**Desktop robot arm kit: three servos and a claw**

**Who and why**
- A hobby-robotics brand sells kits to schools and beginners, and has them made under contract. Learners want an arm that really picks things up.

**What it must do**
- Lift 300 g at full reach, at least 130 mm from the turning axis to the jaw tips.
- Hold anything from a sheet of card to 45 mm across, flat-sided or round, without squeezing it out.
- Pick up a block 25 mm tall from the board on which the arm stands, anywhere in a sweep of at least 160°, and raise it overhead.
- Learners will jam it: each joint and all that carries it must stand 0.98 N m.

**Limits**
- Base takes at most 100 x 50 mm of the learner's wooden board.
- Under 320 mm tall with the claw straight up.
- Under 450 g.
- Indoor, dry use.

**Must fit**
- The learner's 6 V servo controller: three-way plugs at 2.54 mm pitch, 9 W with all joints moving.
- The brand's other kits: standard-size servos (lug holes 49 x 10 mm) and 25-tooth disc horns with four M3 holes on a 14 mm circle.

**Building it**
- The learner puts it together with screwdrivers, small spanners and a hex key. No glue, no soldering.

**Volume and cost**
- 10,000 kits a year.
- At most 20 USD a kit ex works, servos included.

**Maker**
- A general contract maker with plastic moulding, machining, die casting, press and laser work, printing, plating and anodising, plus the usual suppliers of fasteners, bearings and hobby electronics.

## Design

**What 300 g asks of each joint**

1. **Load cases.** One servo works the claw, so two are left: yaw about the vertical and pitch about a level axis crossing it. I put the middle of the jaw pads 148 mm from both axes.
   - Pitch, arm level: 0.3 × 9.81 × 0.1477 = 0.43 N m for the payload. The claw and its servo (about 130 g at 70 mm) and the rest of the head add about 0.10. Total 0.53 N m.
   - Yaw: reaching 350°/s in 0.1 s takes 0.0072 kg m² × 61 rad/s² = 0.44 N m.
   - Claw: with friction of 0.3, each pad needs 2.94 / (2 × 0.3) = 4.9 N.
   - Jam: 0.98 N m at pitch is 6.4 N at the tips, 152 mm out.

2. **One servo type, MG995.** It stalls at 0.83 N m on 4.8 V and 0.98 on 6 V, which covers all three joints. For long spells I allow a third of stall, 0.33 N m. Pitch exceeds that at 300 g, but a stronger servo would cost more and draw more. Three of these, lightly loaded, take 3 × 0.5 A × 6 V = 9 W.

**Standing on a small base**

3. **Screwed down, not free-standing.** A loose arm with its load weighs 0.725 kg, so its edge would have to lie 0.53 / (0.725 × 9.81) = 75 mm from the axis through the whole sweep. That breaks the 100 x 50 mm limit. A channel 90 x 42 x 29 mm lies on one flange, bolted to the board. Its open side lets a spanner reach the nuts.

4. **Pitch axis 132 mm up.** With the claw 58° below level, the shut tips stand 0.7 mm above the board. The pitch range runs from there to 122° above level.

**Carrying the tilting head**

5. **A fork, not a head hung on one horn.** A sideways jam at the tips puts 0.98 N m across the pitch shaft. On one horn, the servo's own bearing takes it all. In a fork, horn and outer bearing stand about 51 mm apart and take 19 N each. The bearing is a flanged F693ZZ on an M3 stud in the servo bracket's floor. Its outer ring can slide in the fork's leg, which takes up the scatter of the bent parts.

6. **No second bearing at yaw.** The fork's web is screwed straight to a metal horn, and the servo's shaft takes the tipping moment. A turntable bearing would spare the shaft, but I leave it out to save cost. The pitch horn carries mainly torque, so it can be plastic: 0.98 / (4 × 0.007) = 35 N on each tapping screw.

**Jaws that don't squeeze the work out**

7. **Parallel jaws.** Jaws simply pivoted 82 mm behind their tips would each lean 16° on a 45 mm object. The tangent is 0.29, at the limit of friction, so the work can slip out. I use a parallelogram instead: a 31 mm crank and 31 mm guide links carry each finger. Two meshing sectors let one servo drive both cranks.
   - Each jaw gets 0.49 N m / (0.031 m × cos of crank angle): 16 N near shut and 38 N fully open at stall.
   - At 0.33 N m it still has 5.3 N before friction in the pivots, against the 4.9 needed. That isn't enough to count on until the friction is measured.

8. **Teeth a die can cut.** Module 2 makes each tooth 3.0 mm thick, equal to the sheet. Module 1 would halve that. Half the stall torque crosses the mesh: 33 N at a tooth tip gives 6 × 33 × 3.6 / (3 × 3.0²) = 26 MPa, and twice that if only the far finger is jammed. Backlash of 0.3 mm lets the centres stand 0.4 mm off.

9. **Close pivots.** Near shut, crank and guide run about 9.5 mm apart while the tip lies 32 mm ahead of its pivot, so play grows more than threefold. Screws therefore have plain 3.94 mm shoulders in holes reamed to 4 mm, and lock nuts are run down tight without pinching the links. The servo closes 4.4 mm past touching, of which play and backlash take an estimated 2.3 mm.

**Sheet against a jam**

10. **Aluminium 5052-H32:** 2 mm for brackets, 3 mm for the claw, 1.5 mm for its feet. The yaw servo's bracket alone is of steel, S355MC, 2 mm thick and zinc plated.
    - In steel the channel alone would weigh about 138 g, not 47, and the arm would pass 450 g.
    - Glass-filled nylon would need walls some 2.3 times as thick for the same stiffness.
    - 5052 bends at a radius of one thickness, where hard 6000 alloys tend to crack.

11. **Stresses worked out at 0.98 N m.**
    - L bracket at its first screw hole: 55 MPa.
    - Fork web in torsion at its spare holes: 34 MPa.
    - Servo bracket's tabs: only 4.3 mm of metal remains beside the lug hole, and 490 N mm / 2.9 mm³ = about 170 MPa, close to the alloy's yield of roughly 190. With the 300 g load it is 92 MPa. A pitch jam with the arm straight up is worse: 6.4 N × 223 mm = 1.43 N m at the yaw servo's lugs, or about 250 MPa. Aluminium tabs would bend there, so the yaw bracket is of steel that yields at 355 MPa or more. It is still 2 mm thick, so that the servo clears the screw heads inside it.

**Making 180,000 sheet pieces a year**

- Each kit has 18 sheet pieces. Stamping beats laser cutting or milling on cost, and tools are shared: one servo bracket die serves two joints, with its bends set anew for steel, one finger blank all four places, and one link all four guides.
- Stamping asks for one gauge per piece and holes no smaller than the sheet is thick. Pivot holes and the fork's bearing bore are reamed afterwards.
- Pivot screws are cold headed, with rolled threads.
- The four servo posts are turned from 6061-T6. At 10 mm tall they hold the end of the servo's collar 0.3 mm above the plate's upper face.
- Bought: servos with leads, horns, bearing, spacers, nylon washers, standard screws and nuts.

**Leads**

- Each servo has one three-wire lead hanging free to the controller. There are no clips, so the learner must leave slack for the half turn.

**Order of assembly**

1. Bolt the steel servo bracket, the one without a clinch nut, to the channel, then add the yaw servo, horn and fork.
2. Join claw plate, feet and L bracket while the plate is bare; add the posts.
3. Stand the seven pivot screws on their heads in a nest. Drop on lower links, sectors, washers, spacers, fingers, plate and upper links; fit the lock nuts.
4. Bolt on the second bracket, its clinch nut already pressed in, then the pitch and claw servos. Two lug nuts behind the L bracket are square, held from turning by the servo's case.
5. Lower the head into the fork, with 0.5 mm to spare at each leg. Run in the stud, screw the fork to the pitch horn, and fit shim, bearing, spring washer and nut.

For service, the same steps in reverse free the head without springing the fork.

**Check against the brief**

- 300 g at full reach: met for short spells (0.53 N m against at least 0.83). For long spells the limit is about 160 g.
- Reach 130 mm: met, 134 mm open to 152 mm shut.
- Card to 45 mm: opening met, 54 mm. Not squeezing out flat or round work: met, as the pads toe in by 0.6° and friction holds up to 17°. Grip on card is to be tested, as it depends on the real play.
- 25 mm block from the board: met, with the tips 3 mm up if it is 25 mm wide. With a 45 mm block the tips stand 10 mm up. Over the channel's near corner (yaw −55° to −15°) the claw must stay 3° higher, and they stand 14 mm up.
- Sweep 160° and overhead: met, 180° and 122°.
- 0.98 N m at each joint: met on paper at the yaw bracket's tabs for a jam at the tips, 250 MPa against the steel's 355 with the arm straight up and 170 with it level. Jammed upright at the claw servo, 70 mm from the pitch axis, they take 14 N × 141 mm = 1.97 N m, about 340 MPa: too close, so they must be wider. The yaw shaft is to be tested in both cases; if it fails, the fork needs a turntable bearing.
- Base 100 x 50 mm: met, 90 x 43 mm.
- Height 320 mm: met, 285 mm.
- Mass 450 g: not shown until a kit with its fuses and wider tabs is weighed. The estimate is 425 g: servos 166, sheet pieces 179 (43 of it the steel yaw bracket), screws and nuts 69, the rest 11.
- 6 V and plugs: met, servos for 4.8 to 6 V with three-way sockets at 2.54 mm.
- 9 W with all joints moving: not shown when lightly loaded, as the estimated 0.5 A a servo uses up all 9 W and has to be measured; missed with 300 g, as the current rises with torque: 15 × 0.53 / 0.98 = 8 W at pitch, 7 W at yaw as it starts (0.44 N m) and 5 W at the gripping claw (0.33 N m) make 20 W. Would the buyer accept a stronger controller? With all three stalled it draws 45 W, so the supply should give 7.5 A. A jammed servo can then burn a learner, and guarding against that is missed. Each lead needs a resettable fuse that plugs in without solder, carries the 1.4 A of a 300 g lift and trips before a servo stalled at 2.5 A is too hot to touch. Its rating has to be found by test.
- Other kits' servos and horns: met, with lug holes 49 x 10 mm apart; the hole pattern, four M3 holes on a 14 mm circle, repeats on every bracket.
- Hand tools: to be tested with beginners. The claw needs its nest, so each kit is to include one, a moulded block with seven steel bits. No glue or solder: met, all is screwed or plugged.
- 20 USD: not costed; the maker has to price the whole kit. Stamping, shared blanks, one servo type and the bare yaw shaft serve it.
- Indoor, dry use: met, as all steel but the bearing and its shim is plated.

Trade-offs I accept: the frame has no end stops, so the controller sets the ranges; and two arm joints reach the board only along one ring. That the yaw shaft carries all tipping stays open.

Nothing holds the arm when power is cut or a fuse trips, so it can fall on a hand or drop its load. The kit's instructions must tell the learner to keep hands from under it, and to lower it before switching off. Is that enough for the buyer, or must a spring balance the arm?

The model that follows doesn't have the fuses, the nest or the wider tabs yet. They, the open tests, the price and the buyer's answers hold up the kit's release.

design.py (build123d, millimetres) builds the pieces and their assembly, and ends with product, the parts list, where each made piece names the folder of its shop programs. Its other words: bodies: what moves as one, the first standing still; joins: how the copies of a body hold; joints: a tree, each at 0 in the pose drawn; loops: pins that close a linkage; couples: gears, screws, belts and cables; cables: drawn only; order: each copy with the way it comes from, and how far; show: about six seconds of the product at work; stands: false if it is held, hung or bolted down; mounted: what a wall, door or bench holds; carries: the load of its use; yearly: how many are made in a year; spec: the ratings, loads, sizes and flows of such a product; drives: what moves each axis; tools: tool points with their payload; tolerances: datums, sizes and fits that matter, by piece. Part 1 of 2:

FILE: design.py
"""Three-servo desktop arm: yaw, pitch and a geared parallel claw, built of 2 mm servo brackets."""
import math

from build123d import *


PITCH = 39  # claw above level
CRANK_ANGLE = 37  # each crank, out from the claw's centre line
YAW_RANGE = (-90, 90)
PITCH_RANGE = (-58, 122)  # from level; the horn is set on its spline so that the 180 degrees start with the shut tips just clear of the board

# All brackets
SHEET = 2
BEND = 2  # inside radius, one thickness
M3_HOLE = 3.2
M4_HOLE = 4.2
CLOSE_HOLE = 3.1  # for an M3 screw that also locates its piece
CLUSTER_BORE = 8
CLUSTER_CIRCLE = 14  # the four M3 holes of the 25-tooth disc horn
LEAD_IN = 0.3
M2, M3, M4, ST2_9 = 2, 3, 4, 2.9
M3_PITCH = 0.5

# Servo: MG995, standard size. Heights count from the underside of its lugs.
SERVO_LENGTH = 40.4
SERVO_WIDTH = 20
SERVO_CORNER = 1.2
SERVO_BEVEL = 2  # along both long edges of the bottom cover
SERVO_BELOW = 26.6
SERVO_SHOULDER = 7.5
SERVO_TOP = 10
SERVO_SEAMS = (-1.5, -20.5)
SEAM = 0.3
SHAFT_OFFSET = 10.5  # from the middle of the case
GEAR_COVER_LENGTH = 24  # from the shaft
GEAR_COVER_WIDTH = 19
PINION_COVER = 11
PINION_COVER_AT = 21
PINION_COVER_TOP = 9.2
LABEL_SIZE = (12, 16)
LABEL_AT = 17
COLLAR = (14, 11)  # diameters of its two steps
COLLAR_STEP = 1.1
LUG_SPAN = 53.6
LUG_WIDTH = 19
LUG_THICK = 2.5
LUG_PITCH = (49, 10)
LUG_HOLE = 4.4
LUG_SLOT = 2.6
LUG_RIB = (1.4, 2)  # wide, high
CASE_SCREW_INSET = 2.6
CASE_SCREW_SINK = 1.6
CASE_SCREW_ROOM = 4.6
CASE_SCREW_LENGTH = 28
GROMMET_LEVEL = -21.5
GROMMET_SIZE = (5.6, 4)
GROMMET_LENGTH = 3
GROMMET_TAPER = 8
DIMPLE = 3  # in the middle of the bottom cover
SPLINE = 5.9  # 25-tooth servo spline, with an M3 centre thread
SPLINE_ROOT = 5.4
SPLINE_TEETH = 25
SPLINE_TOP = 16.3
SPLINE_LENGTH = 3.7
SPLINE_PLAY = 0.04
SHAFT_FOOT = 0  # the output runs in the top case from here up
SHAFT_THREAD = 6

# Horns: stock 25-tooth discs, two in aluminium and the servo's own plastic one
HORN_FACE = 19  # above the underside of the lugs
HORN_DISC = 20  # the metal ones
HORN_THICK = 3  # one diameter of M3 thread
HORN_HUB = 9
HORN_SOCKET = 3.5
HORN_WEB = HORN_FACE - SPLINE_TOP
HORN_HEIGHT = HORN_WEB + HORN_SOCKET
HORN_CHAMFER = 0.3
PLASTIC_HORN_DISC = (25, 2.2)  # across, thick
PLASTIC_HORN_RIM = (1.5, 1.3)  # wide, high
PLASTIC_HORN_PILOT = 2.2  # for ST2.9 tapping screws

# Base channel
CHANNEL_LENGTH = 90
CHANNEL_DEPTH = 42
CHANNEL_HEIGHT = 29
CHANNEL_CORNER = 5
CHANNEL_PITCH = 35
CHANNEL_ROW = 32  # clusters in the flanges, from the web
CHANNEL_SPARE_PITCH = 28

# Servo bracket
BRACKET_WIDTH = 58
BRACKET_HEIGHT = 37
BRACKET_DEPTH = 25.5
BRACKET_CORNER = 3
FLOOR_WIDTH = 41  # also the gap between the tabs
EAR_FOOT = 7.5
EAR_CORNER = 2
TAB_TOP = 32
RELIEF_WIDTH = 2
RELIEF_FOOT = 27
SERVO_LINE = 14.7  # from the wall's outer face: the servo clears the pan heads on the wall by 0.3
WALL_ROW = 24
WALL_LOW_ROW = 13.5
EAR_ROWS = (14, 24)

# Long U
U_WIDTH = 56
U_BREADTH = 25
U_AXIS = 52
U_LEG_ROWS = (17, 34)
U_WEB_PITCH = 36

# L bracket
L_BREADTH = 25
L_LONG = 35
L_SHORT = 30

# Pitch bearing: F693ZZ, clamped on an M3 axle between a DIN 988 shim and a DIN 127 spring washer.
# Its outer ring floats 0.5 each way in the U's leg, and so takes up the scatter of U, bracket and servo.
BEARING = (3, 8, 4)
BEARING_FLANGE = (9.5, 0.9)
BEARING_INNER = 4.8
BEARING_GAP = 0.05  # for the balls
BEARING_RIM = 6.8
SHIM = (3.1, 6, 0.5)
SPRING_WASHER = (3.1, 6.2, 0.8)  # pressed flat
SPRING_WASHER_SPLIT = 0.3
AXLE_LENGTH = 12
AXLE_PROUD = 0.4  # of its nut
AXLE_SOCKET = (1.5, 2)  # across flats, deep
CLINCH_BODY = (6.3, 1.5)  # across, high
CLINCH_SHANK = (4.2, 0.9)

# Claw. Its x runs out from the L bracket's face, its z = 0 is the middle of the plate.
CLAW_SHEET = 3
SECTOR_AT = 26.5
MODULE = 2  # stub teeth, coarse enough to be blanked from the 3 mm sheet; they lie under the plate
ADDENDUM = 0.8 * MODULE
DEDENDUM = MODULE
FULL_TEETH = 15
SECTOR_TEETH = 6
PRESSURE_ANGLE = 20
BACKLASH = 0.3  # of the pair: the centres may stand 0.4 closer or further apart
ROOT_FILLET = 0.6
TIP_FILLET = 0.3
CLAW_FILLET = 1.5  # inside corners of the blanks
FIRST_TOOTH = 54  # from the crank, on the driven sector
SECTOR_SIDE = MODULE * FULL_TEETH / 2
SECTOR_ROOT = SECTOR_SIDE - DEDENDUM
CRANK = 31
CRANK_BACK = 6.5  # its outer flank at the root; the inner one is straight, and passes the guide link's eye by 0.5
EYE = 8.6
GUIDE_AT = 46
GUIDE_SIDE = 5.5
GUIDE_EYE = 8
GUIDE_BAR = 3.2
PLATE_TAIL = (8, 10)  # long, half wide
PLATE_SHOULDER = 22
PLATE_NOSE = (50.5, 9.5)
PLATE_ARM_WIDTH = 16
PLATE_ARM_END = 54
PLATE_CORNER = 4
WINDOW_WIDTH = 8
WINDOW_END = 45
WINDOW_BORE = 11
PLATE_BORE_AT = 39.5
PLATE_SPARE = (14, 4)  # place, diameter
PLATE_SLOT = (16, 5)
PLATE_SLOT_SIDE = -6
FOOT_SHEET = 1.5  # thin enough that the flange screw's head clears the bend
FOOT_WIDTH = 20
FOOT_LENGTH = 12
FOOT_HEIGHT = 9.5
FOOT_CORNER = 3
FOOT_HOLES = (8, 6)  # along, to each side
POST = (6, 10)
POST_CHAMFER = 0.3
SPIGOT = (4.25, 2.4)  # of a post: it locates the servo's lug, and stops the screw before it crushes the plastic
SPIGOT_EDGE = 0.15

# Claw pivots. The links turn in reamed holes on the plain shoulders of pan head screws, and each lock nut is run down tight
PIVOT_HOLE = 4
JOURNAL = PIVOT_HOLE - 0.06
JOURNAL_LEAD = (0.1, 0.3)  # at the shoulder of a long screw: deep, long
PIVOT_PLAY = 0.3  # end play of a link, enough for the scatter of the sheet
PIVOT_WASHER = (4.3, 8, 0.5)  # DIN 433 M4, in nylon
IDLER_SPACER = (3.2, 6, CLAW_SHEET)
GUIDE_SPACER = (4.2, 7, CLAW_SHEET)
SHORT_JOURNAL = CLAW_SHEET + PIVOT_WASHER[2] + PIVOT_PLAY  # carries a sector, and seats on the finger or spacer
LONG_JOURNAL = 4 * CLAW_SHEET + 2 * (PIVOT_WASHER[2] + PIVOT_PLAY)  # carries both guide links, and the nut seats on it
PIVOT_LENGTH = 18.5
PIVOT_NECK = (2.35, 0.6)  # between shoulder and thread: across, long
PIVOT_RECESS = (2.8, 0.6, 1.4)  # across, arms wide, deep; with straight flanks

# Finger plate, about its guide pivot; +y is away from the other finger.
FINGER_HEEL = (SECTOR_AT - GUIDE_AT, SECTOR_SIDE - GUIDE_SIDE)
FINGER_TIP = 32
FINGER_BACK = 3.6
FINGER_NECK = -1.8
FINGER_NOSE = 7.5
TIP_SCREW = (26, -1.4)
PAD = -6.5
PAD_TOE = 0.6  # degrees in at the tip, so that the pads stand parallel once a grip has taken up the pivots' play
PAD_START = 22.4
PAD_RAMP = 4
SERRATIONS = 6
SERRATION_DEPTH = 0.6
CRANK_TOUCH = 2.1  # the pads meet
CRANK_SHUT = -2  # end of the servo's travel, 4.4 mm past touching: play and backlash take up 2.3 of it, and the rest squeezes thin work
CRANK_OPEN = 65.5  # jaws 54.3 apart, and the left finger's heel 0.5 short of the plate's arm

# Screws (ISO 7045: head diameter, height) and nuts (ISO 4032: across flats, height)
PAN_HEAD = {M2: (4, 1.6), M3: (5.6, 2.4), M4: (8, 3.1), ST2_9: (5.5, 2.4)}
PAN_CROWN = 0.6  # radius of the head's edge, in head heights
TAPPING_POINT = (0.3, 2.3)  # radius at the tip, length
NUT = {M3: (5.5, 2.4), M4: (7, 3.2)}
LOCK_NUT_HEIGHT = 4

# Leads
WIRE = 1.3
SOCKET = (14, 7.8, 2.6)  # three ways at 2.54 pitch
SOCKET_PITCH = 2.54
SOCKET_MOUTH = 1
SOCKET_PIN = 0.64  # square, of the controller's header
CONTACT = (2, 12.5, 1.6)  # from, to, square
WIRE_COLOURS = ("#4a2418", "#c8280f", "#f09a0a")  # ground, supply, signal
HANK_LOOP = 4  # radius
HANK_COIL = 4.3  # radius
HANK_PITCH = 4.5

STANDING = (Align.CENTER, Align.CENTER, Align.MIN)
HANGING = (Align.CENTER, Align.CENTER, Align.MAX)


def polar(radius, angle):
    return radius * math.cos(math.radians(angle)), radius * math.sin(math.radians(angle))


CLUSTER = [polar(CLUSTER_CIRCLE / 2, a) for a in (0, 90, 180, 270)]
LUG_HOLES = [(x * LUG_PITCH[0] / 2 - SHAFT_OFFSET, y * LUG_PITCH[1] / 2) for x in (-1, 1) for y in (-1, 1)]
CASE_SCREWS = [(x * (SERVO_LENGTH / 2 - CASE_SCREW_INSET) - SHAFT_OFFSET, y * (SERVO_WIDTH / 2 - CASE_SCREW_INSET)) for x in (-1, 1) for y in (-1, 1)]
POSTS = [(SECTOR_AT - y, SECTOR_SIDE - x) for x, y in LUG_HOLES]


def outline(*corners):
    """A polygon through (x, y) or (x, y, corner radius)."""
    with BuildSketch() as shape:
        with BuildLine():
            Polyline(*[c[:2] for c in corners], close=True)
        make_face()
        for x, y, radius in (c for c in corners if len(c) == 3):
            fillet(shape.vertices().sort_by_distance((x, y, 0))[0], radius)
    return shape.sketch


def cluster(bore=CLUSTER_BORE):
    """The hole pattern of all brackets: a bore with four M3 holes round it."""
    with BuildSketch() as holes:
        Circle(bore / 2)
        with Locations(*CLUSTER):
            Circle(M3_HOLE / 2)
    return holes.sketch


def spline(play=0.0):
    with BuildSketch() as section:
        Polygon(*[polar(((SPLINE_ROOT if k % 2 else SPLINE) + play) / 2, k * 180 / SPLINE_TEETH) for k in range(2 * SPLINE_TEETH)], align=None)
    return section.sketch


def make_base_channel():
    depth, height, t = CHANNEL_DEPTH, CHANNEL_HEIGHT, SHEET
    section = outline((0, 0, BEND + t), (depth, 0), (depth, t), (t, t, BEND), (t, height - t, BEND), (depth, height - t), (depth, height), (0, height, BEND + t))
    holes = cluster()
    with BuildPart() as channel:
        extrude(Plane.YZ * section, amount=CHANNEL_LENGTH / 2, both=True)
        fillet(channel.edges().filter_by(Axis.Z).group_by(Axis.Y)[-1], CHANNEL_CORNER)
        with BuildSketch():
            with Locations((0, CHANNEL_ROW)), GridLocations(CHANNEL_PITCH, 0, 3, 1):
                add(holes)
            with Locations((0, CHANNEL_ROW + CLUSTER_CIRCLE / 2)), GridLocations(CHANNEL_SPARE_PITCH, 0, 2, 1):
                Circle(M3_HOLE / 2)
        extrude(amount=height, mode=Mode.SUBTRACT)
        with BuildSketch(Plane.XZ):
            with Locations((0, height / 2)), GridLocations(CHANNEL_PITCH, 0, 3, 1):
                add(holes)
        extrude(amount=-t, mode=Mode.SUBTRACT)
    return channel.part


def make_servo_bracket():
    t, outer, half, floor = SHEET, BEND + SHEET, BRACKET_WIDTH / 2, FLOOR_WIDTH / 2
    side = [(floor, outer), (floor, EAR_FOOT, t / 2), (half, EAR_FOOT, EAR_CORNER), (half, TAB_TOP - outer), (floor - RELIEF_WIDTH, TAB_TOP - outer), (floor - RELIEF_WIDTH, BRACKET_HEIGHT, BRACKET_CORNER)]
    wall = outline(*side, *[(-c[0], *c[1:]) for c in reversed(side)])
    floor_section = outline((0, 0, outer), (BRACKET_DEPTH, 0), (BRACKET_DEPTH, t), (t, t, BEND), (t, outer + t / 4), (0, outer + t / 4))
    tab_section = outline((0, RELIEF_FOOT), (t, RELIEF_FOOT), (t, TAB_TOP - t, BEND), (BRACKET_DEPTH, TAB_TOP - t), (BRACKET_DEPTH, TAB_TOP), (0, TAB_TOP, outer))
    holes, floor_holes = cluster(), cluster(M3_HOLE)
    with BuildPart() as bracket:
        with BuildSketch(Plane.XZ):
            add(wall)
            with Locations((0, RELIEF_FOOT + RELIEF_WIDTH / 2)), GridLocations(FLOOR_WIDTH - RELIEF_WIDTH, 0, 2, 1):
                Circle(RELIEF_WIDTH / 2, mode=Mode.SUBTRACT)
            with Locations((-SHAFT_OFFSET, WALL_ROW), (SHAFT_OFFSET, WALL_ROW), (0, WALL_LOW_ROW)):
                add(holes, mode=Mode.SUBTRACT)
            with Locations(*[(0, z) for z in EAR_ROWS]), GridLocations(LUG_PITCH[0], 0, 2, 1):
                Circle(M4_HOLE / 2, mode=Mode.SUBTRACT)
        extrude(amount=-t)
        extrude(Plane.YZ * floor_section, amount=floor, both=True)
        for x in (-half, floor):
            extrude(Plane.YZ.offset(x) * tab_section, amount=half - floor, dir=(1, 0, 0))
        fillet(bracket.edges().filter_by(Axis.Z).group_by(Axis.Y)[-1], EAR_CORNER)
        with BuildSketch():
            with Locations((0, SERVO_LINE)), GridLocations(2 * SHAFT_OFFSET, 0, 2, 1):
                add(floor_holes)
        extrude(amount=t, mode=Mode.SUBTRACT)
        with Locations((SHAFT_OFFSET, SERVO_LINE, t)):  # in line with the servo's shaft, for the axle's clinch nut
            Hole(CLINCH_SHANK[0] / 2, t)
        with Locations((0, SERVO_LINE, TAB_TOP)), GridLocations(*LUG_PITCH, 2, 2):  # the standard servo's lug holes
            Hole(M4_HOLE / 2, t)
    return bracket.part


def make_yaw_bracket():
    """The servo bracket's shape in steel: with the arm straight up, a jam would bend aluminium tabs."""
    return make_servo_bracket()


def make_long_u():
    t, half, top = SHEET, U_WIDTH / 2, U_AXIS + U_BREADTH / 2
    section = outline((-half, 0, BEND + t), (half, 0, BEND + t), (half, top), (half - t, top), (half - t, t, BEND), (t - half, t, BEND), (t - half, top), (-half, top))
    holes = cluster()
    with BuildPart() as fork:
        extrude(Plane.YZ * section, amount=U_BREADTH / 2, both=True)
        with BuildSketch(Plane.XZ):
            SlotOverall(2 * top, U_BREADTH, rotation=90)
            with Locations((0, U_AXIS)):  # the bore is reamed for the F693ZZ bearing
                add(holes, mode=Mode.SUBTRACT)
            with Locations(*[(0, z) for z in U_LEG_ROWS]):
                Circle(M3_HOLE / 2, mode=Mode.SUBTRACT)
        extrude(amount=U_WIDTH, both=True, mode=Mode.INTERSECT)
        with BuildSketch():
            add(holes)
            with GridLocations(0, U_WEB_PITCH, 1, 2):
                Circle(M3_HOLE / 2)
        extrude(amount=t, mode=Mode.SUBTRACT)
        mouths = fork.edges().filter_by(GeomType.CIRCLE).filter_by(lambda e: math.isclose(e.radius, CLUSTER_BORE / 2)).group_by(Axis.Y)
        chamfer(mouths[0], LEAD_IN)
    return fork.part


def make_l_bracket():
    t, end = SHEET, L_BREADTH / 2
    section = outline((0, 0, BEND + t), (L_LONG - end, 0), (L_LONG - end, t), (t, t, BEND), (t, L_SHORT - end), (0, L_SHORT - end))
    holes = cluster()
    with BuildPart() as bracket:
        extrude(Plane.YZ * section, amount=end, both=True)
        for plane, leg, sense in ((Plane.XY, L_LONG, 1), (Plane.XZ, L_SHORT, -1)):
            with BuildSketch(plane):
                with Locations((0, leg - end)):
                    Circle(end)
            extrude(amount=sense * t)
            with BuildSketch(plane):
                with Locations((0, leg - end)):
                    add(holes)
            extrude(amount=sense * t, mode=Mode.SUBTRACT)
    return bracket.part


def make_claw_foot():
    """Two of these, one on each face of the claw plate, form its round flange."""
    t, half, tangent = FOOT_SHEET, FOOT_WIDTH / 2, 2 * FOOT_SHEET
    section = outline((0, 0, tangent), (FOOT_LENGTH, 0), (FOOT_LENGTH, t), (t, t, t), (t, FOOT_HEIGHT + t), (0, FOOT_HEIGHT + t))
    with BuildPart() as foot:
        extrude(Plane.YZ * section, amount=half, both=True)
        fillet(foot.edges().filter_by(Axis.Z).group_by(Axis.Y)[-1], FOOT_CORNER)
        with BuildSketch(Plane.XZ):
            with BuildLine():
                ThreePointArc((half, tangent), (0, FOOT_HEIGHT), (-half, tangent))
                Polyline((-half, tangent), (-half, 0), (half, 0), (half, tangent))
            make_face()
            with Locations((0, (CLUSTER_CIRCLE - CLAW_SHEET) / 2)):
                Circle(M3_HOLE / 2, mode=Mode.SUBTRACT)
        extrude(amount=-FOOT_LENGTH, mode=Mode.INTERSECT)
        with Locations((0, FOOT_HOLES[0], t)), GridLocations(2 * FOOT_HOLES[1], 0, 2, 1):
            Hole(M3_HOLE / 2, t)
    return foot.part


def make_claw_plate():
    (tail, tail_side), (nose, nose_side) = PLATE_TAIL, PLATE_NOSE
    rear, front, r = SECTOR_AT - PLATE_ARM_WIDTH / 2, SECTOR_AT + PLATE_ARM_WIDTH / 2, PLATE_CORNER
    shape = outline(
        (0, -tail_side, r / 2), (tail, -tail_side, r), (SECTOR_AT, -PLATE_SHOULDER, 2 * r), (nose, -nose_side, r), (nose, nose_side, r), (front, PLATE_SHOULDER, r / 2),
        (front, PLATE_ARM_END, r), (rear, PLATE_ARM_END, r), (rear, PLATE_SHOULDER, r / 2), (tail, tail_side, r), (0, tail_side, r / 2))
    with BuildPart() as plate:
        with BuildSketch():
            add(shape)
            with Locations((SECTOR_AT, (SECTOR_SIDE + WINDOW_END) / 2)):
                RectangleRounded(WINDOW_WIDTH, WINDOW_END - SECTOR_SIDE, CLAW_FILLET, mode=Mode.SUBTRACT)
            with Locations((SECTOR_AT, SECTOR_SIDE)):
                Circle(WINDOW_BORE / 2, mode=Mode.SUBTRACT)
            with Locations((SECTOR_AT, PLATE_SLOT_SIDE)):
                SlotOverall(*PLATE_SLOT, mode=Mode.SUBTRACT)
        extrude(amount=CLAW_SHEET)
        with Locations((PLATE_BORE_AT, 0)):
            Hole(CLUSTER_BORE / 2)
        with Locations((PLATE_SPARE[0], 0)):
            Hole(PLATE_SPARE[1] / 2)
        with Locations(*POSTS[:2], *[(FOOT_HOLES[0], side * FOOT_HOLES[1]) for side in (-1, 1)]):
            Hole(M3_HOLE / 2)
        with Locations(*POSTS[2:], (SECTOR_AT, -SECTOR_SIDE)):  # the two posts beside the servo's shaft, and the idler: these set the mesh
            Hole(CLOSE_HOLE / 2)
        with Locations((GUIDE_AT, 0)), GridLocations(0, 2 * GUIDE_SIDE, 1, 2):
            Hole(PIVOT_HOLE / 2)
    return plate.part


def tooth():
    """One involute tooth on the +x axis, rooted in the sector's disc."""
    base, tip = SECTOR_SIDE * math.cos(math.radians(PRESSURE_ANGLE)), SECTOR_SIDE + ADDENDUM

    def involute(radius):
        angle = math.acos(base / radius)
        return math.tan(angle) - angle

    def half_angle(radius):
        return math.degrees((math.pi * MODULE - BACKLASH) / (4 * SECTOR_SIDE) + involute(SECTOR_SIDE) - involute(radius))

    with BuildSketch() as shape:
        with BuildLine():
            for side in (-1, 1):
                flank = [polar(r, side * half_angle(r)) for r in (base, SECTOR_SIDE, tip)]
                ThreePointArc(*flank)
                Polyline((SECTOR_ROOT - MODULE, 0), polar(SECTOR_ROOT - MODULE / 2, side * half_angle(base)), flank[0])
            Line(polar(tip, -half_angle(tip)), polar(tip, half_angle(tip)))
        make_face()
        fillet(shape.vertices().group_by(Axis.X)[-1], TIP_FILLET)
    return shape.sketch


def sector(first_tooth, sense, driven):
    """A toothed disc with its crank along +x; the teeth run from first_tooth the given way round."""
    one_tooth, step = tooth(), 360 / FULL_TEETH
    crank = outline((SECTOR_ROOT / 2, sense * EYE / 2), (CRANK, sense * EYE / 2), (CRANK, -sense * EYE / 2), (SECTOR_ROOT / 2, -sense * CRANK_BACK))
    with BuildPart() as part:
        with BuildSketch() as shape:
            Circle(SECTOR_ROOT)
            add(crank)
            with Locations((CRANK, 0)):
                Circle(EYE / 2)
            with PolarLocations(0, SECTOR_TEETH, sense * first_tooth, sense * step * SECTOR_TEETH):
                add(one_tooth)
            roots = shape.vertices().filter_by(lambda v: math.isclose(math.hypot(v.X, v.Y), SECTOR_ROOT)).sort_by(Axis.X)
            fillet(roots[:-2], ROOT_FILLET)
            fillet([shape.vertices().sort_by_distance(v)[0] for v in roots[-2:]], CLAW_FILLET)
        extrude(amount=CLAW_SHEET)
        with Locations(*CLUSTER[::2]):
            Hole(CLOSE_HOLE / 2)
        if driven:
            Hole(CLUSTER_BORE / 2)
        with Locations(*[Location((x, 0, 0), (180, 0, 0)) for x in ([CRANK] if driven else [0, CRANK])]):  # the pivot screws enter from below
            CounterSinkHole(PIVOT_HOLE / 2, PIVOT_HOLE / 2 + LEAD_IN, counter_sink_angle=90)
    return part.part


def make_driven_sector():
    return sector(FIRST_TOOTH, -1, driven=True)


def make_idler_sector():
    return sector(FIRST_TOOTH + 180 / FULL_TEETH, 1, driven=False)


def make_guide_link():
    with BuildPart() as link:
        with BuildSketch() as shape:
            with Locations((CRANK / 2, 0)):
                Rectangle(CRANK, GUIDE_BAR)
            with Locations((0, 0), (CRANK, 0)):
                Circle(GUIDE_EYE / 2)
            fillet([v for v in shape.vertices() if math.isclose(abs(v.Y), GUIDE_BAR / 2)], CLAW_FILLET)
        extrude(amount=CLAW_SHEET)
        with Locations((0, 0), (CRANK, 0)):
            Hole(PIVOT_HOLE / 2)
    return link.part


def make_finger_plate():
    slant = math.degrees(math.atan2(FINGER_HEEL[1], FINGER_HEEL[0]))
    step = (FINGER_TIP - PAD_START) / SERRATIONS / 2
    pad = [(PAD_START + k * step, PAD - k * step * math.tan(math.radians(PAD_TOE)) + SERRATION_DEPTH * (k % 2)) for k in range(2 * SERRATIONS + 1)]
    heel_back = tuple(h + o for h, o in zip(FINGER_HEEL, polar(EYE / 2, slant - 90)))
    blade = outline((0, FINGER_NECK), (PAD_START - PAD_RAMP, FINGER_NECK, CLAW_FILLET), *pad, (FINGER_TIP, FINGER_BACK, FINGER_NOSE), (EYE / 2, FINGER_BACK, 2 * EYE), heel_back, FINGER_HEEL)
    with BuildPart() as finger:
        with BuildSketch() as shape:
            add(blade)
            with Locations((FINGER_HEEL[0] / 2, FINGER_HEEL[1] / 2)):
                SlotCenterToCenter(math.hypot(*FINGER_HEEL), EYE, rotation=slant)
            fillet(shape.vertices().sort_by_distance((EYE / 2, FINGER_NECK, 0))[0], CLAW_FILLET)
        extrude(amount=CLAW_SHEET)
        Hole(PIVOT_HOLE / 2)
        with Locations(FINGER_HEEL):
            Hole(CLOSE_HOLE / 2)
        with Locations(TIP_SCREW):
            Hole(M3_HOLE / 2)
    return finger.part


def make_servo_post():
    with BuildPart() as post:
        Cylinder(POST[0] / 2, POST[1], align=STANDING)
        chamfer(post.edges().filter_by(GeomType.CIRCLE).sort_by(Axis.Z)[0], POST_CHAMFER)
        chamfer(post.edges().filter_by(GeomType.CIRCLE).sort_by(Axis.Z)[-1], SPIGOT_EDGE)
        with Locations((0, 0, POST[1])):
            Cylinder(SPIGOT[0] / 2, SPIGOT[1], align=STANDING)
        chamfer(post.edges().filter_by(GeomType.CIRCLE).sort_by(Axis.Z)[-1], SPIGOT_EDGE)
        Hole(M3 / 2)  # tapped right through
    return post.part


def pivot_recess():
    across, arm, _ = PIVOT_RECESS
    with BuildSketch() as cross:
        Rectangle(across, arm)
        Rectangle(arm, across)
    return cross.sketch


def pivot_screw(journal, lead=None):
    """Pan head screw with a plain shoulder of that length; z = 0 is the underside of its head."""
    (head, height), (neck, neck_length), cross = PAN_HEAD[M3], PIVOT_NECK, pivot_recess()
    with BuildPart() as screw:
        Cylinder(head / 2, height, align=STANDING)
        fillet(screw.edges().group_by(Axis.Z)[-1], height * PAN_CROWN)
        Cylinder(JOURNAL / 2, journal - (lead[1] if lead else 0), align=HANGING)
        with Locations((0, 0, -journal)):
            if lead:
                Cone(JOURNAL / 2 - lead[0], JOURNAL / 2, lead[1], align=STANDING)
            Cylinder(neck / 2, neck_length, align=HANGING)
        with Locations((0, 0, -PIVOT_LENGTH)):
            Cylinder(M3 / 2, PIVOT_LENGTH - journal - neck_length, align=STANDING)
        chamfer(screw.edges().group_by(Axis.Z)[0], LEAD_IN)
        extrude(Plane.XY.offset(height) * cross, amount=-PIVOT_RECESS[2], mode=Mode.SUBTRACT)
    return screw.part


def make_short_pivot_screw():
    return pivot_screw(SHORT_JOURNAL)


def make_long_pivot_screw():
    return pivot_screw(LONG_JOURNAL, JOURNAL_LEAD)


def make_metal_horn():
    """Its face is z = 0; the hub points down over the servo's spline."""
    socket = spline(SPLINE_PLAY)
    with BuildPart() as horn:
        Cylinder(HORN_DISC / 2, HORN_THICK, align=HANGING)
        Cylinder(HORN_HUB / 2, HORN_HEIGHT, align=HANGING)
        rims = horn.edges().filter_by(GeomType.CIRCLE)
        chamfer(rims.group_by(SortBy.RADIUS)[-1] + rims.group_by(Axis.Z)[0], HORN_CHAMFER)
        extrude(Plane.XY.offset(-HORN_WEB) * socket, amount=-HORN_SOCKET, mode=Mode.SUBTRACT)
        with Locations((0, 0, -HORN_HEIGHT)):  # lead-in for the spline
            Cone(SPLINE / 2 + LEAD_IN, SPLINE / 4 + LEAD_IN, SPLINE / 4, align=STANDING, mode=Mode.SUBTRACT)
        Hole(M3_HOLE / 2)
        with Locations(*CLUSTER):
            Hole(M3 / 2)  # tapped
    return horn.part


def make_plastic_horn():
    socket, (disc, thick), (rim_width, rim_height) = spline(SPLINE_PLAY), PLASTIC_HORN_DISC, PLASTIC_HORN_RIM
    with BuildPart() as horn:
        Cylinder(disc / 2, thick + rim_height, align=HANGING)
        with Locations((0, 0, -thick)):
            Cylinder(disc / 2 - rim_width, rim_height, align=HANGING, mode=Mode.SUBTRACT)
        Cylinder(HORN_HUB / 2, HORN_HEIGHT, align=HANGING)
        extrude(Plane.XY.offset(-HORN_WEB) * socket, amount=-HORN_SOCKET, mode=Mode.SUBTRACT)
        Hole(M3_HOLE / 2)
        with Locations(*CLUSTER):
            Hole(PLASTIC_HORN_PILOT / 2)
    return horn.part


def make_servo_case():
    """The shaft stands at x = y = 0, the lugs' underside is z = 0, and the lead leaves at +x."""
    middle, lead_end = -SHAFT_OFFSET, SERVO_LENGTH / 2 - SHAFT_OFFSET
    with BuildPart() as case:
        with BuildSketch(Plane.XY.offset(-SERVO_BELOW)):
            with Locations((middle, 0)):
                RectangleRounded(SERVO_LENGTH, SERVO_WIDTH, SERVO_CORNER)
        extrude(amount=SERVO_BELOW + SERVO_SHOULDER)
        chamfer(case.edges().group_by(Axis.Z)[0] + case.edges().group_by(Axis.Z)[-1], SERVO_CORNER / 2)
        with BuildSketch(Plane.YZ):  # bevels of the bottom cover
            with Locations((0, -SERVO_BELOW)), GridLocations(SERVO_WIDTH, 0, 2, 1):
                RegularPolygon(SERVO_BEVEL, 4)
        extrude(amount=SERVO_LENGTH, both=True, mode=Mode.SUBTRACT)
        for level in SERVO_SEAMS:  # between top, middle and bottom case
            with BuildSketch(Plane.XY.offset(level)):
                with Locations((middle, 0)):
                    Rectangle(LUG_SPAN, 2 * SERVO_WIDTH)
                    RectangleRounded(SERVO_LENGTH - 2 * SEAM, SERVO_WIDTH - 2 * SEAM, SERVO_CORNER - SEAM, mode=Mode.SUBTRACT)
            extrude(amount=SEAM, mode=Mode.SUBTRACT)
        with BuildSketch():  # lugs
            with Locations((middle, 0)):
                RectangleRounded(LUG_SPAN, LUG_WIDTH, SERVO_CORNER)
                with GridLocations(LUG_SPAN, LUG_PITCH[1], 2, 2):
                    Rectangle(LUG_HOLE, LUG_SLOT, mode=Mode.SUBTRACT)
            with Locations(*LUG_HOLES):
                Circle(LUG_HOLE / 2, mode=Mode.SUBTRACT)
        extrude(amount=LUG_THICK)
        with BuildSketch(Plane.XZ):  # lug ribs
            with Locations((middle, LUG_THICK)):
                Polygon((-LUG_SPAN / 2, 0), (LUG_SPAN / 2, 0), (SERVO_LENGTH / 2, LUG_RIB[1]), (-SERVO_LENGTH / 2, LUG_RIB[1]), align=None)
        extrude(amount=LUG_RIB[0] / 2, both=True)
        with BuildSketch(Plane.XY.offset(SERVO_SHOULDER - SERVO_CORNER)):  # gear cover
            Circle(GEAR_COVER_WIDTH / 2)
            Rectangle(GEAR_COVER_LENGTH, GEAR_COVER_WIDTH, align=(Align.MAX, Align.CENTER))
        extrude(amount=SERVO_TOP - SERVO_SHOULDER + SERVO_CORNER)
        chamfer(case.edges().group_by(Axis.Z)[-1], SERVO_CORNER / 3)
        with Locations((-PINION_COVER_AT, 0, SERVO_SHOULDER)):
            Cylinder(PINION_COVER / 2, PINION_COVER_TOP - SERVO_SHOULDER, align=STANDING)
        with Locations((-LABEL_AT, 0, SERVO_TOP)):
            Box(*LABEL_SIZE, SEAM, align=HANGING, mode=Mode.SUBTRACT)
        for step, diameter in enumerate(COLLAR):
            with Locations((0, 0, SERVO_TOP + step * COLLAR_STEP)):
                Cone(diameter / 2, diameter / 2 - COLLAR_STEP / 2, COLLAR_STEP, align=STANDING)
        with Locations((0, 0, SHAFT_FOOT)):
            Cylinder(SPLINE / 2 + SPLINE_PLAY, SPLINE_TOP, align=STANDING, mode=Mode.SUBTRACT)
        with BuildSketch(Plane.XY.offset(-SERVO_BELOW)):  # corners sunk for the case screws
            with Locations((middle, 0)), GridLocations(SERVO_LENGTH, SERVO_WIDTH, 2, 2):
                RectangleRounded(2 * CASE_SCREW_INSET + CASE_SCREW_ROOM, 2 * CASE_SCREW_INSET + CASE_SCREW_ROOM, CASE_SCREW_ROOM / 2)
        extrude(amount=CASE_SCREW_SINK, mode=Mode.SUBTRACT)
        with Locations(*[(x, y, CASE_SCREW_SINK - SERVO_BELOW) for x, y in CASE_SCREWS]):
            Cylinder(M2 / 2, CASE_SCREW_LENGTH + 1, align=STANDING, mode=Mode.SUBTRACT)
        with Locations((middle, 0, -SERVO_BELOW)):
            Cylinder(DIMPLE / 2, 2 * SEAM, align=STANDING, mode=Mode.SUBTRACT)
        with BuildSketch(Plane.YZ.offset(lead_end - SEAM)):  # grommet
            with Locations((0, GROMMET_LEVEL)):
                Rectangle(*GROMMET_SIZE)
        extrude(amount=GROMMET_LENGTH + SEAM, taper=GROMMET_TAPER)
        with Locations((lead_end + GROMMET_LENGTH, 0, GROMMET_LEVEL)):
            Box(GROMMET_LENGTH, 3 * WIRE + SEAM, WIRE + SEAM, mode=Mode.SUBTRACT)
    return case.part


def make_servo_output():
    teeth = spline()
    with BuildPart() as output:
        with Locations((0, 0, SHAFT_FOOT)):
            Cylinder(SPLINE / 2, SPLINE_TOP - SPLINE_LENGTH - SHAFT_FOOT, align=STANDING)
        extrude(Plane.XY.offset(SPLINE_TOP) * teeth, amount=-SPLINE_LENGTH)
        with Locations((0, 0, SPLINE_TOP)):
            Hole(M3 / 2, SHAFT_THREAD)
    return output.part


def make_servo_socket():
    """The wires enter at x = 0; the mouth looks along +x."""
    length, width, thick = SOCKET
    with BuildPart() as socket:
        Box(length, width, thick, align=(Align.MIN, Align.CENTER, Align.CENTER))
        chamfer(socket.edges().filter_by(Axis.X).group_by(Axis.Z)[0], thick / 5)  # polarising corners
        with GridLocations(0, SOCKET_PITCH, 1, 3):
            Box(2 * CONTACT[1], CONTACT[2], CONTACT[2], mode=Mode.SUBTRACT)
            with Locations((length, 0, 0)):
                Box(length / 2, SOCKET_MOUTH, SOCKET_MOUTH, mode=Mode.SUBTRACT)
            with Locations((length * 0.6, 0, thick / 2)):  # latch windows
                Box(length / 5, WIRE, thick - CONTACT[2], mode=Mode.SUBTRACT)
    return socket.part


def make_socket_contact():
    """Crimped to its wire at the root; it shows through the socket's latch window."""
    start, end, side = CONTACT
    with BuildPart() as contact:
        with Locations(((start + end) / 2, 0, 0)):
            Box(end - start, side, side)
        with Locations((end, 0, 0)):
            Box(end - start, SOCKET_PIN, SOCKET_PIN, mode=Mode.SUBTRACT)
    return contact.part


def make_bearing_inner_ring():
    with BuildPart() as ring:
        Cylinder(BEARING_INNER / 2, BEARING[2], align=STANDING)
        Hole(BEARING[0] / 2)
    return ring.part


def make_bearing_outer_ring():
    with BuildPart() as ring:
        Cylinder(BEARING[1] / 2, BEARING[2], align=STANDING)
        with Locations((0, 0, BEARING[2])):
            Cylinder(BEARING_FLANGE[0] / 2, BEARING_FLANGE[1], align=HANGING)
        Hole(BEARING_INNER / 2 + BEARING_GAP)
        with Locations((0, 0, 0), (0, 0, BEARING[2])):  # the shields lie below the faces
            Cylinder(BEARING_RIM / 2, 2 * SEAM, mode=Mode.SUBTRACT)
    return ring.part


def make_ring(bore, outside, height):
    with BuildPart() as ring:
        Cylinder(outside / 2, height, align=STANDING)
        Hole(bore / 2)
    return ring.part


def make_spring_washer():
    bore, outside, height = SPRING_WASHER
    with BuildPart() as washer:
        Cylinder(outside / 2, height, align=STANDING)
        Hole(bore / 2)
        with Locations(Location((outside / 2, 0, height / 2), (30, 0, 0))):
            Box(outside / 2, SPRING_WASHER_SPLIT, 4 * height, mode=Mode.SUBTRACT)
    return washer.part


def make_screw(size, length):
    """Cross-recessed pan head screw; z = 0 is the underside of its head."""
    head, height = PAN_HEAD[size]
    with BuildPart() as screw:
        Cylinder(head / 2, height, align=STANDING)
        fillet(screw.edges().group_by(Axis.Z)[-1], height * PAN_CROWN)
        point_radius, point_length = TAPPING_POINT if size == ST2_9 else (size / 2 - size / 10, size / 10)
        Cylinder(size / 2, length - point_length, align=HANGING)
        with Locations((0, 0, -length)):
            Cone(point_radius, size / 2, point_length, align=STANDING)
        for turn in (0, 90):
            with BuildSketch(Plane.XZ.rotated((0, 0, turn))):
                Polygon((-head / 4, height), (-head / 12, height / 3), (head / 12, height / 3), (head / 4, height), align=None)
            extrude(amount=size / 10, both=True, mode=Mode.SUBTRACT)
    return screw.part


def make_axle_stud():
    """ISO 4026 set screw; z = 0 is its socket end."""
    with BuildPart() as stud:
        Cylinder(M3 / 2, AXLE_LENGTH, align=HANGING)
        chamfer(stud.edges().group_by(Axis.Z)[0], LEAD_IN)
        with BuildSketch():
            RegularPolygon(AXLE_SOCKET[0] / 2, 6, major_radius=False)
        extrude(amount=-AXLE_SOCKET[1], mode=Mode.SUBTRACT)
    return stud.part


def make_clinch_nut():
    with BuildPart() as nut:
        Cylinder(CLINCH_BODY[0] / 2, CLINCH_BODY[1], align=STANDING)
        Cylinder(CLINCH_SHANK[0] / 2, CLINCH_SHANK[1], align=HANGING)
        Hole(M3 / 2)
    return nut.part


def make_nut(size, locking=False):
    flats, height = NUT[size]
    edge = flats / 16
    with BuildPart() as nut:
        Cylinder(flats / 2 + 1.5 * edge, height, align=STANDING)
        chamfer(nut.edges().filter_by(GeomType.CIRCLE), 1.4 * edge)
        with BuildSketch():
            RegularPolygon(flats / 2, 6, major_radius=False, rotation=30)
        extrude(amount=height, mode=Mode.INTERSECT)
        if locking:
            Cylinder(flats / 2 - edge / 2, LOCK_NUT_HEIGHT, align=STANDING)
            fillet(nut.edges().group_by(Axis.Z)[-1], 2 * edge)
        Hole(size / 2)
    return nut.part


def make_square_nut(size):
    flats, height = NUT[size]
    with BuildPart() as nut:
        Box(flats, flats, height, align=STANDING)
        chamfer(nut.edges().group_by(Axis.Z)[-1], flats / 16)
        Hole(size / 2)
    return nut.part


# Frames. The yaw axis is the z axis.
OVER = Rot(180, 0, 0)
IN_BRACKET = Pos(SHAFT_OFFSET, SERVO_LINE, TAB_TOP)
YAW_BRACKET = Pos(-SHAFT_OFFSET, -SERVO_LINE, CHANNEL_HEIGHT)
YAW_SERVO = YAW_BRACKET * IN_BRACKET
FORK = YAW_SERVO * Pos(0, 0, HORN_FACE)
HEAD = FORK * Pos(0, 0, U_AXIS) * Rot(0, -PITCH, 0)
FLOOR_SIDE = U_WIDTH / 2 - SHEET - HORN_FACE - TAB_TOP
PITCH_BRACKET = HEAD * Plane((SHAFT_OFFSET, FLOOR_SIDE, -SERVO_LINE), x_dir=(-1, 0, 0), z_dir=(0, 1, 0)).location
PITCH_SERVO = PITCH_BRACKET * IN_BRACKET
PITCH_HORN = FORK * Pos(0, U_WIDTH / 2 - SHEET, U_AXIS) * Rot(-90, 0, 0)
AXLE = HEAD * Pos(0, FLOOR_SIDE, 0) * Rot(90, 0, 0)
AXLE_NUT = AXLE * Pos(0, 0, SHIM[2] + BEARING[2] + SPRING_WASHER[2])
L_SEAT = HEAD * Pos(2 * SHAFT_OFFSET, FLOOR_SIDE + WALL_ROW, -SERVO_LINE)
L_BRACKET = L_SEAT * Pos(L_LONG - L_BREADTH / 2, 0, -SHEET) * Rot(0, 0, 90)
CLAW = L_BRACKET * Rot(0, 0, -90) * Pos(0, 0, L_SHORT - L_BREADTH / 2)
PLATE_TOP = CLAW_SHEET / 2
FINGER_LEVEL = PLATE_TOP - 2 * CLAW_SHEET
SECTOR_TOP = FINGER_LEVEL - PIVOT_WASHER[2]
SECTOR_LEVEL = SECTOR_TOP - CLAW_SHEET
UPPER_GUIDE_LEVEL = PLATE_TOP + PIVOT_WASHER[2]
LUG_LEVEL = PLATE_TOP + POST[1] + LUG_THICK
CLAW_SERVO = CLAW * Plane((SECTOR_AT, SECTOR_SIDE, LUG_LEVEL), x_dir=(0, -1, 0), z_dir=(0, 0, -1)).location
SERVOS = (YAW_SERVO, PITCH_SERVO, CLAW_SERVO)
SIDES = (1, -1)  # left (driven), right (idler)
SECTORS = [CLAW * Pos(SECTOR_AT, side * SECTOR_SIDE) * Rot(0, 0, side * CRANK_ANGLE) for side in SIDES]
GUIDES = [CLAW * Pos(GUIDE_AT, side * GUIDE_SIDE) * Rot(0, 0, side * CRANK_ANGLE) for side in SIDES]
FINGERS = [guide * Pos(CRANK, 0) * Rot(0, 0, -side * CRANK_ANGLE) for guide, side in zip(GUIDES, SIDES)]
CRANK_PINS = [place * Pos(CRANK, 0) for place in SECTORS]
TIPS = [place * Pos(TIP_SCREW[0], side * TIP_SCREW[1]) for place, side in zip(FINGERS, SIDES)]
CLAW_HORN = SECTORS[0] * Pos(0, 0, SECTOR_TOP) * OVER
HORNS = (FORK, PITCH_HORN, CLAW_HORN)


def point(frame, *xyz):
    return [round(v, 3) for v in (frame * Pos(*xyz or (0, 0, 0))).position]


def way(frame, *xyz):
    return [round(v, 5) for v in (frame * Pos(*xyz)).position - frame.position]


# Each lead is hanked as it is sold: folded into loops and wound round itself. A hank has its frame, its two ends,
# the way its loops open, where its turns end, their number, and its socket's root, direction and flat side.
HANKS = (
    (Location(), (21, -8, 51), (67.5, -25, 40), (0.3, 0.6, 0.8), 15, 3, ((33, -7, 42), (-0.85, -0.5, -0.1), (0.3, -0.6, 0.7))),
    (HEAD, (-22, -10, 5), (-48, -43, -17), (0.7, -0.3, -0.6), 10, 4, ((-26.5, -9, -2), (0.1, 0.1, -1), (0.3, -1, 0))),
    (CLAW, (-15, -7, 52), (26, -15, 36), (-0.2, -0.7, -0.7), 12, 3, ((-9.5, -10, 47), (-0.65, -0.1, -0.75), (0.3, 1, -0.3))),
)


def socket_place(hank):
    frame, *_, (root, mouth, flat) = hank
    along = Vector(mouth).normalized()
    return frame * Plane(root, x_dir=along, z_dir=Vector(flat) - along * along.dot(Vector(flat))).location


SOCKETS = [socket_place(hank) for hank in HANKS]


def lead_path(servo, hank, socket):
    """Places along the middle wire of a flat lead, each with its y axis across the three wires."""
    frame, near, far, opening, coil_end, turns, _ = hank
    span = Vector(far) - Vector(near)
    axes = frame * Plane(near, x_dir=span, z_dir=Vector(opening) - span * (span.dot(Vector(opening)) / span.length**2)).location
    coil_start = coil_end + turns * HANK_PITCH

    def loop(centre, radius, start, sweep):
        return [Pos(centre + x, 0, z) for x, z in (polar(radius, start + sweep * k / 4) for k in range(5))]

    def strand(layer, outward):
        return [Pos(x, 0, layer * WIRE) for x in (coil_end, coil_start)[:: 1 if outward else -1]]

    path = []
    if servo is CLAW_SERVO:  # this lead enters its hank at the far end
        path += strand(-1.5, False) + loop(HANK_LOOP + 2 * WIRE, HANK_LOOP - WIRE / 2, -90, -180)
    path += strand(0.5, True) + loop(span.length - HANK_LOOP - 2 * WIRE, HANK_LOOP, 90, -180)
    path += strand(-0.5, False) + loop(HANK_LOOP, HANK_LOOP, -90, -180) + strand(1.5, True)
    path += loop(span.length - HANK_LOOP - WIRE, HANK_LOOP + WIRE, 90, -180)
    path += [Pos(coil_start - HANK_PITCH * k / 6) * Rot(60 * k + 60, 0, 0) * Pos(0, 0, -HANK_COIL) * Rot(0, 0, -90) for k in range(6 * turns + 1)]
    grommet = SERVO_LENGTH / 2 - SHAFT_OFFSET + GROMMET_LENGTH
    return [servo * Pos(grommet + x, 0, GROMMET_LEVEL) for x in (-2, 1)] + [axes * p for p in path] + [socket * Pos(x, 0, 0) for x in (-1.5, 2)]


def lead_wires(body, servo, hank, socket):
    """The three wires of a lead: ground, supply and signal."""
    wires, path = [], lead_path(servo, hank, socket)
    for lane, colour in zip((-1, 0, 1), WIRE_COLOURS):
        spots = [Vector(point(place, 0, lane * (SOCKET_PITCH if k >= len(path) - 2 else WIRE), 0)) for k, place in enumerate(path)]
        steps = [(b - a).normalized() for a, b in zip(spots, spots[1:])]
        headings = [steps[0], steps[0], *((a + b).normalized() for a, b in zip(steps[1:-2], steps[2:-1])), steps[-1], steps[-1]]
        wires.append({"d": WIRE, "finish": f"{colour} plastic", "through": [[body, list(p), list(h)] for p, h in zip(spots, headings)]})
    return wires


def bolted(places, grip):
    """For screws whose heads bear at places: where their nuts sit."""
    return [place * Pos(0, 0, -grip) * OVER for place in places]


def underneath(places, level):
    return [place * Pos(0, 0, level) * OVER for place in places]

YAW_BOLTS = [Pos(x, y, CHANNEL_HEIGHT + SHEET) for x, y in (CLUSTER[0], CLUSTER[2], CLUSTER[3])]
L_BOLTS = [L_SEAT * Pos(x, y, SHEET) for x, y in CLUSTER]
FLANGE_BOLTS = [CLAW * Pos(FOOT_SHEET, 0, side * CLUSTER_CIRCLE / 2) * Rot(0, 90, 0) * Rot(0, 0, 90) for side in SIDES]
LUG_BOLTS = [servo * Pos(x, y, LUG_THICK) for servo in SERVOS[:2] for x, y in LUG_HOLES]
LUG_NUTS = bolted(LUG_BOLTS, LUG_THICK + SHEET)
FOOT_BOLTS = underneath([CLAW * Pos(FOOT_HOLES[0], side * FOOT_HOLES[1]) for side in SIDES], -PLATE_TOP - FOOT_SHEET)
TIP_BOLTS = underneath(TIPS, FINGER_LEVEL)
POST_PLACES = [CLAW * Pos(x, y) for x, y in POSTS]
SHORT_PIVOTS = [SECTORS[1], *CRANK_PINS]
LONG_PIVOTS = [*GUIDES, *FINGERS]
PIVOT_WASHERS = [place * Pos(0, 0, SECTOR_TOP) for place in SHORT_PIVOTS + LONG_PIVOTS] + [place * Pos(0, 0, PLATE_TOP) for place in LONG_PIVOTS]
PIVOT_NUTS = [place * Pos(0, 0, PLATE_TOP) for place in SHORT_PIVOTS] + [place * Pos(0, 0, UPPER_GUIDE_LEVEL + CLAW_SHEET + PIVOT_PLAY) for place in LONG_PIVOTS]

if __name__ == "__main__":
    metal_horn, foot, post = make_metal_horn(), make_claw_foot(), make_servo_post()
    guide_link, finger_plate, short_pivot, long_pivot = make_guide_link(), make_finger_plate(), make_short_pivot_screw(), make_long_pivot_screw()
    case, output, socket, case_screw = make_servo_case(), make_servo_output(), make_servo_socket(), make_screw(M2, CASE_SCREW_LENGTH)
    m3x6, m3x8, m3x10 = (make_screw(M3, length) for length in (6, 8, 10))
    m4x8, tapping_screw = make_screw(M4, 8), make_screw(ST2_9, 6.5)
    washer, guide_spacer, contact = make_ring(*PIVOT_WASHER), make_ring(*GUIDE_SPACER), make_socket_contact()
    m3_nut, m4_nut, lock_nut, square_nut = make_nut(M3), make_nut(M4), make_nut(M3, locking=True), make_square_nut(M4)
    assembly = Compound(children=[
        Location((0, -CHANNEL_ROW, 0)) * make_base_channel(),  # Base channel-1
        YAW_BRACKET * make_yaw_bracket(),  # Yaw bracket-1
        PITCH_BRACKET * make_servo_bracket(),  # Servo bracket-1
        FORK * make_long_u(),  # Long U bracket-1
        L_BRACKET * make_l_bracket(),  # L bracket-1
        *[place * case for place in SERVOS],  # Servo case
        *[place * Pos(0, 0, -HORN_FACE) * output for place in HORNS],  # Servo output
        *[place * Pos(x, y, CASE_SCREW_SINK - SERVO_BELOW) * OVER * case_screw for place in SERVOS for x, y in CASE_SCREWS],  # Servo case screw
        *[place * socket for place in SOCKETS],  # Servo socket
        *[place * Pos(0, lane * SOCKET_PITCH, 0) * contact for place in SOCKETS for lane in (-1, 0, 1)],  # Socket contact
        *[place * metal_horn for place in (FORK, CLAW_HORN)],  # Metal horn
        PITCH_HORN * make_plastic_horn(),  # Plastic horn-1
        AXLE * make_ring(*SHIM),  # Axle shim-1
        AXLE * Pos(0, 0, SHIM[2]) * make_bearing_inner_ring(),  # Bearing inner ring-1
        AXLE * Pos(0, 0, SHIM[2]) * make_bearing_outer_ring(),  # Bearing outer ring-1
        AXLE * Pos(0, 0, -SHEET) * OVER * make_clinch_nut(),  # Axle clinch nut-1
        AXLE_NUT * Pos(0, 0, NUT[M3][1] + AXLE_PROUD) * make_axle_stud(),  # Axle stud-1
        AXLE * Pos(0, 0, SHIM[2] + BEARING[2]) * make_spring_washer(),  # Axle spring washer-1
        AXLE_NUT * m3_nut,  # Axle nut-1
        *[CLAW * Rot(turn, 0, 0) * Pos(0, 0, PLATE_TOP) * Rot(0, 0, -90) * foot for turn in (0, 180)],  # Claw foot
        CLAW * Pos(0, 0, -PLATE_TOP) * make_claw_plate(),  # Claw plate-1
        *[place * Pos(0, 0, PLATE_TOP) * post for place in POST_PLACES],  # Servo post
        SECTORS[0] * Pos(0, 0, SECTOR_LEVEL) * make_driven_sector(),  # Driven sector-1
        SECTORS[1] * Pos(0, 0, SECTOR_LEVEL) * make_idler_sector(),  # Idler sector-1
        *[place * Pos(0, 0, level) * guide_link for place in GUIDES for level in (SECTOR_LEVEL, UPPER_GUIDE_LEVEL)],  # Guide link
        *[FINGERS[0] * Pos(0, 0, level) * finger_plate for level in (FINGER_LEVEL, -PLATE_TOP)],  # Finger plate
        *[FINGERS[1] * Pos(0, 0, level) * OVER * finger_plate for level in (-PLATE_TOP, PLATE_TOP)],  # Finger plate
        SECTORS[1] * Pos(0, 0, FINGER_LEVEL) * make_ring(*IDLER_SPACER),  # Idler spacer-1
        *[place * Pos(0, 0, FINGER_LEVEL) * guide_spacer for place in GUIDES],  # Guide spacer
        *[place * washer for place in PIVOT_WASHERS],  # Pivot washer
        *[place * m3x8 for place in YAW_BOLTS + L_BOLTS],  # Bracket screw
        *[place * m3x8 for place in FLANGE_BOLTS],  # Flange screw
        *[place * m3_nut for place in bolted(YAW_BOLTS + L_BOLTS, 2 * SHEET) + bolted(FLANGE_BOLTS, SHEET + FOOT_SHEET)],  # Bracket nut
        *[place * m4x8 for place in LUG_BOLTS],  # Lug screw
        *[place * m4_nut for place in LUG_NUTS[:4] + LUG_NUTS[6:]],  # Lug nut
        *[place * square_nut for place in LUG_NUTS[4:6]],  # Square nut
        *[place * m3x6 for place in HORNS],  # Centre screw, thread lock
        *[FORK * Pos(x, y, SHEET) * m3x6 for x, y in CLUSTER],  # Horn screw, thread lock
        *[CLAW_HORN * Pos(x, y, CLAW_SHEET) * m3x6 for x, y in CLUSTER[::2]],  # Horn screw, thread lock
        *[PITCH_HORN * Pos(x, y, SHEET) * tapping_screw for x, y in CLUSTER],  # Plastic horn screw
        *[place * m3x8 for place in underneath(POST_PLACES, -PLATE_TOP)],  # Post screw
        *[place * Pos(0, 0, LUG_LEVEL) * m3x6 for place in POST_PLACES],  # Claw servo screw
        *[place * m3x10 for place in FOOT_BOLTS + TIP_BOLTS],  # Claw screw
        *[place * m3_nut for place in bolted(FOOT_BOLTS, CLAW_SHEET + 2 * FOOT_SHEET) + bolted(TIP_BOLTS, 2 * CLAW_SHEET)],  # Claw nut
        *[place * short_pivot for place in underneath(SHORT_PIVOTS, SECTOR_LEVEL - PIVOT_PLAY)],  # Short pivot screw
        *[place * long_pivot for place in underneath(LONG_PIVOTS, SECTOR_LEVEL - PIVOT_PLAY)],  # Long pivot screw
        *[place * lock_nut for place in PIVOT_NUTS],  # Pivot lock nut
    ])


def copies(name, first, last=None):
    return [f"{name}-{n}" for n in range(first, (last or first) + 1)]


def servo_unit(n):
    return [f"Servo case-{n}", f"Servo output-{n}", f"Servo socket-{n}", *copies("Socket contact", 3 * n - 2, 3 * n), *copies("Servo case screw", 4 * n - 3, 4 * n)]


def pivot(n):
    """Screw, lock nut and washers of a claw pivot; the long ones have a second washer."""
    short = len(SHORT_PIVOTS)
    own = [f"Short pivot screw-{n}"] if n <= short else [f"Long pivot screw-{n - short}", f"Pivot washer-{n + len(LONG_PIVOTS)}"]
    return [*own, f"Pivot washer-{n}", f"Pivot lock nut-{n}"]


def put(what, direction=None, travel=30):
    step = {"put": [what] if isinstance(what, str) else what}
    return {**step, "from": direction, "travel": travel} if direction else step


def thread(size, pitch, start, end, male=False):
    return {"male": male, "d": size, "pitch": pitch, "from": start, "to": end}


def made(folder, material="aluminium 5052-H32", **more):
    return {"folder": folder, "material": material, "finish": "aluminium", **more}


def headed(folder, journal):
    return made(folder, "cold-heading steel C10C", finish="nickel", threads=[thread(M3, M3_PITCH, [0, 0, -journal - PIVOT_NECK[1]], [0, 0, -PIVOT_LENGTH], male=True)])


def reamed(*places):
    return {"general": "ISO 2768-mK", "features": [{"at": [x, y, CLAW_SHEET / 2], "d": PIVOT_HOLE, "size": "H8"} for x, y in places]}


def fastener(standard):
    return {"bought": standard, "finish": "nickel"}


def hinge(name, on, moves, frame, **more):
    return {"name": name, "type": "hinge", "on": on, "moves": moves, "at": point(frame), "axis": CLAW_UP, **more}


UP, DOWN, FAR, NEAR = [0, 0, 1], [0, 0, -1], [0, 1, 0], [0, -1, 0]
CLAW_UP, CLAW_DOWN, AHEAD, BEHIND = way(CLAW, 0, 0, 1), way(CLAW, 0, 0, -1), way(CLAW, 1, 0, 0), way(CLAW, -1, 0, 0)
MG995 = "hobby servo MG995, standard 55 g, metal gears, potentiometer feedback, 4.8 to 6 V, 0.83 to 0.98 N m at stall"
F693ZZ = "flanged ball bearing F693ZZ 3 x 8 x 4"
CENTRE_SCREW, HORN_SCREW = "Centre screw, thread lock", "Horn screw, thread lock"  # with a locking patch, as the drives reverse under them
SERVO_DRIVE = {"rated": 0.33, "peak": 0.98, "speed": 350, "brake": False}  # at 6 V; a third of the stall torque for long spells
GUIDE_BODIES = [f"{hand} {level} guide" for hand in ("left", "right") for level in ("lower", "upper")]
SHUT, TOUCH, OPEN = (angle - CRANK_ANGLE for angle in (CRANK_SHUT, CRANK_TOUCH, CRANK_OPEN))
LOWEST, HIGHEST = (angle - PITCH for angle in PITCH_RANGE)

product = {
    "name": "Three-servo desktop robot arm with geared claw gripper",
    "yearly": 10000,  # an estimate
    "pieces": {
        "Base channel": made("base_channel"),
        "Yaw bracket": made("yaw_bracket", "steel S355MC", finish="zinc steel"),
        "Servo bracket": made("servo_bracket"),
        "Long U bracket": made("long_u"),
        "L bracket": made("l_bracket"),
        "Claw foot": made("claw_foot"),
        "Claw plate": made("claw_plate"),
        "Driven sector": made("driven_sector"),
        "Idler sector": made("idler_sector"),
        "Guide link": made("guide_link"),
        "Finger plate": made("finger_plate"),
        "Servo post": made("servo_post", "aluminium 6061-T6", threads=[thread(M3, M3_PITCH, [0, 0, 0], [0, 0, POST[1] + SPIGOT[1]])]),
        "Short pivot screw": headed("short_pivot_screw", SHORT_JOURNAL),
        "Long pivot screw": headed("long_pivot_screw", LONG_JOURNAL),
        "Metal horn": {"bought": "aluminium servo disc horn 25T, 20 mm, four M3 threads on a 14 mm circle", "material": "aluminium", "finish": "aluminium", "grams": 2.6,
                       "threads": [thread(M3, M3_PITCH, [x, y, 0], [x, y, -HORN_THICK]) for x, y in CLUSTER]},
        "Servo case": {"bought": MG995, "material": "PA6-GF30", "finish": "black plastic", "grams": 48,
                       "threads": [thread(M2, 0.4, [x, y, SERVO_SEAMS[0]], [x, y, CASE_SCREW_SINK - SERVO_BELOW + CASE_SCREW_LENGTH + 1]) for x, y in CASE_SCREWS]},
        "Servo output": {"bought": MG995, "material": "brass", "finish": "brass", "grams": 4, "threads": [thread(M3, M3_PITCH, [0, 0, SPLINE_TOP], [0, 0, SPLINE_TOP - SHAFT_THREAD])]},
        "Servo case screw": {"bought": MG995, "material": "steel", "finish": "nickel", "grams": 0.7},
        "Servo socket": {"bought": MG995, "material": "PA6", "finish": "black plastic", "grams": 0.4},  # crimped to its lead and hanging free; listed with the servo's link
        "Socket contact": {"bought": MG995, "material": "brass", "finish": "tin", "grams": 0.05},
        "Plastic horn": {"bought": "round servo horn 25T, 25 mm, four plain holes on a 14 mm circle", "material": "PA6-GF30", "finish": "black plastic", "grams": 2},
        "Bearing inner ring": {"bought": F693ZZ, "material": "steel", "finish": "steel", "grams": 0.3},
        "Bearing outer ring": {"bought": F693ZZ, "material": "steel", "finish": "steel", "grams": 0.6},
        "Axle shim": {"bought": "shim ring 3 x 6 x 0.5, steel, DIN 988", "material": "steel", "finish": "steel", "grams": 0.1},
        "Axle spring washer": {"bought": "spring lock washer M3, DIN 127 B, 3.1 x 6.2 x 0.8", "material": "zinc steel", "finish": "zinc steel", "grams": 0.11},
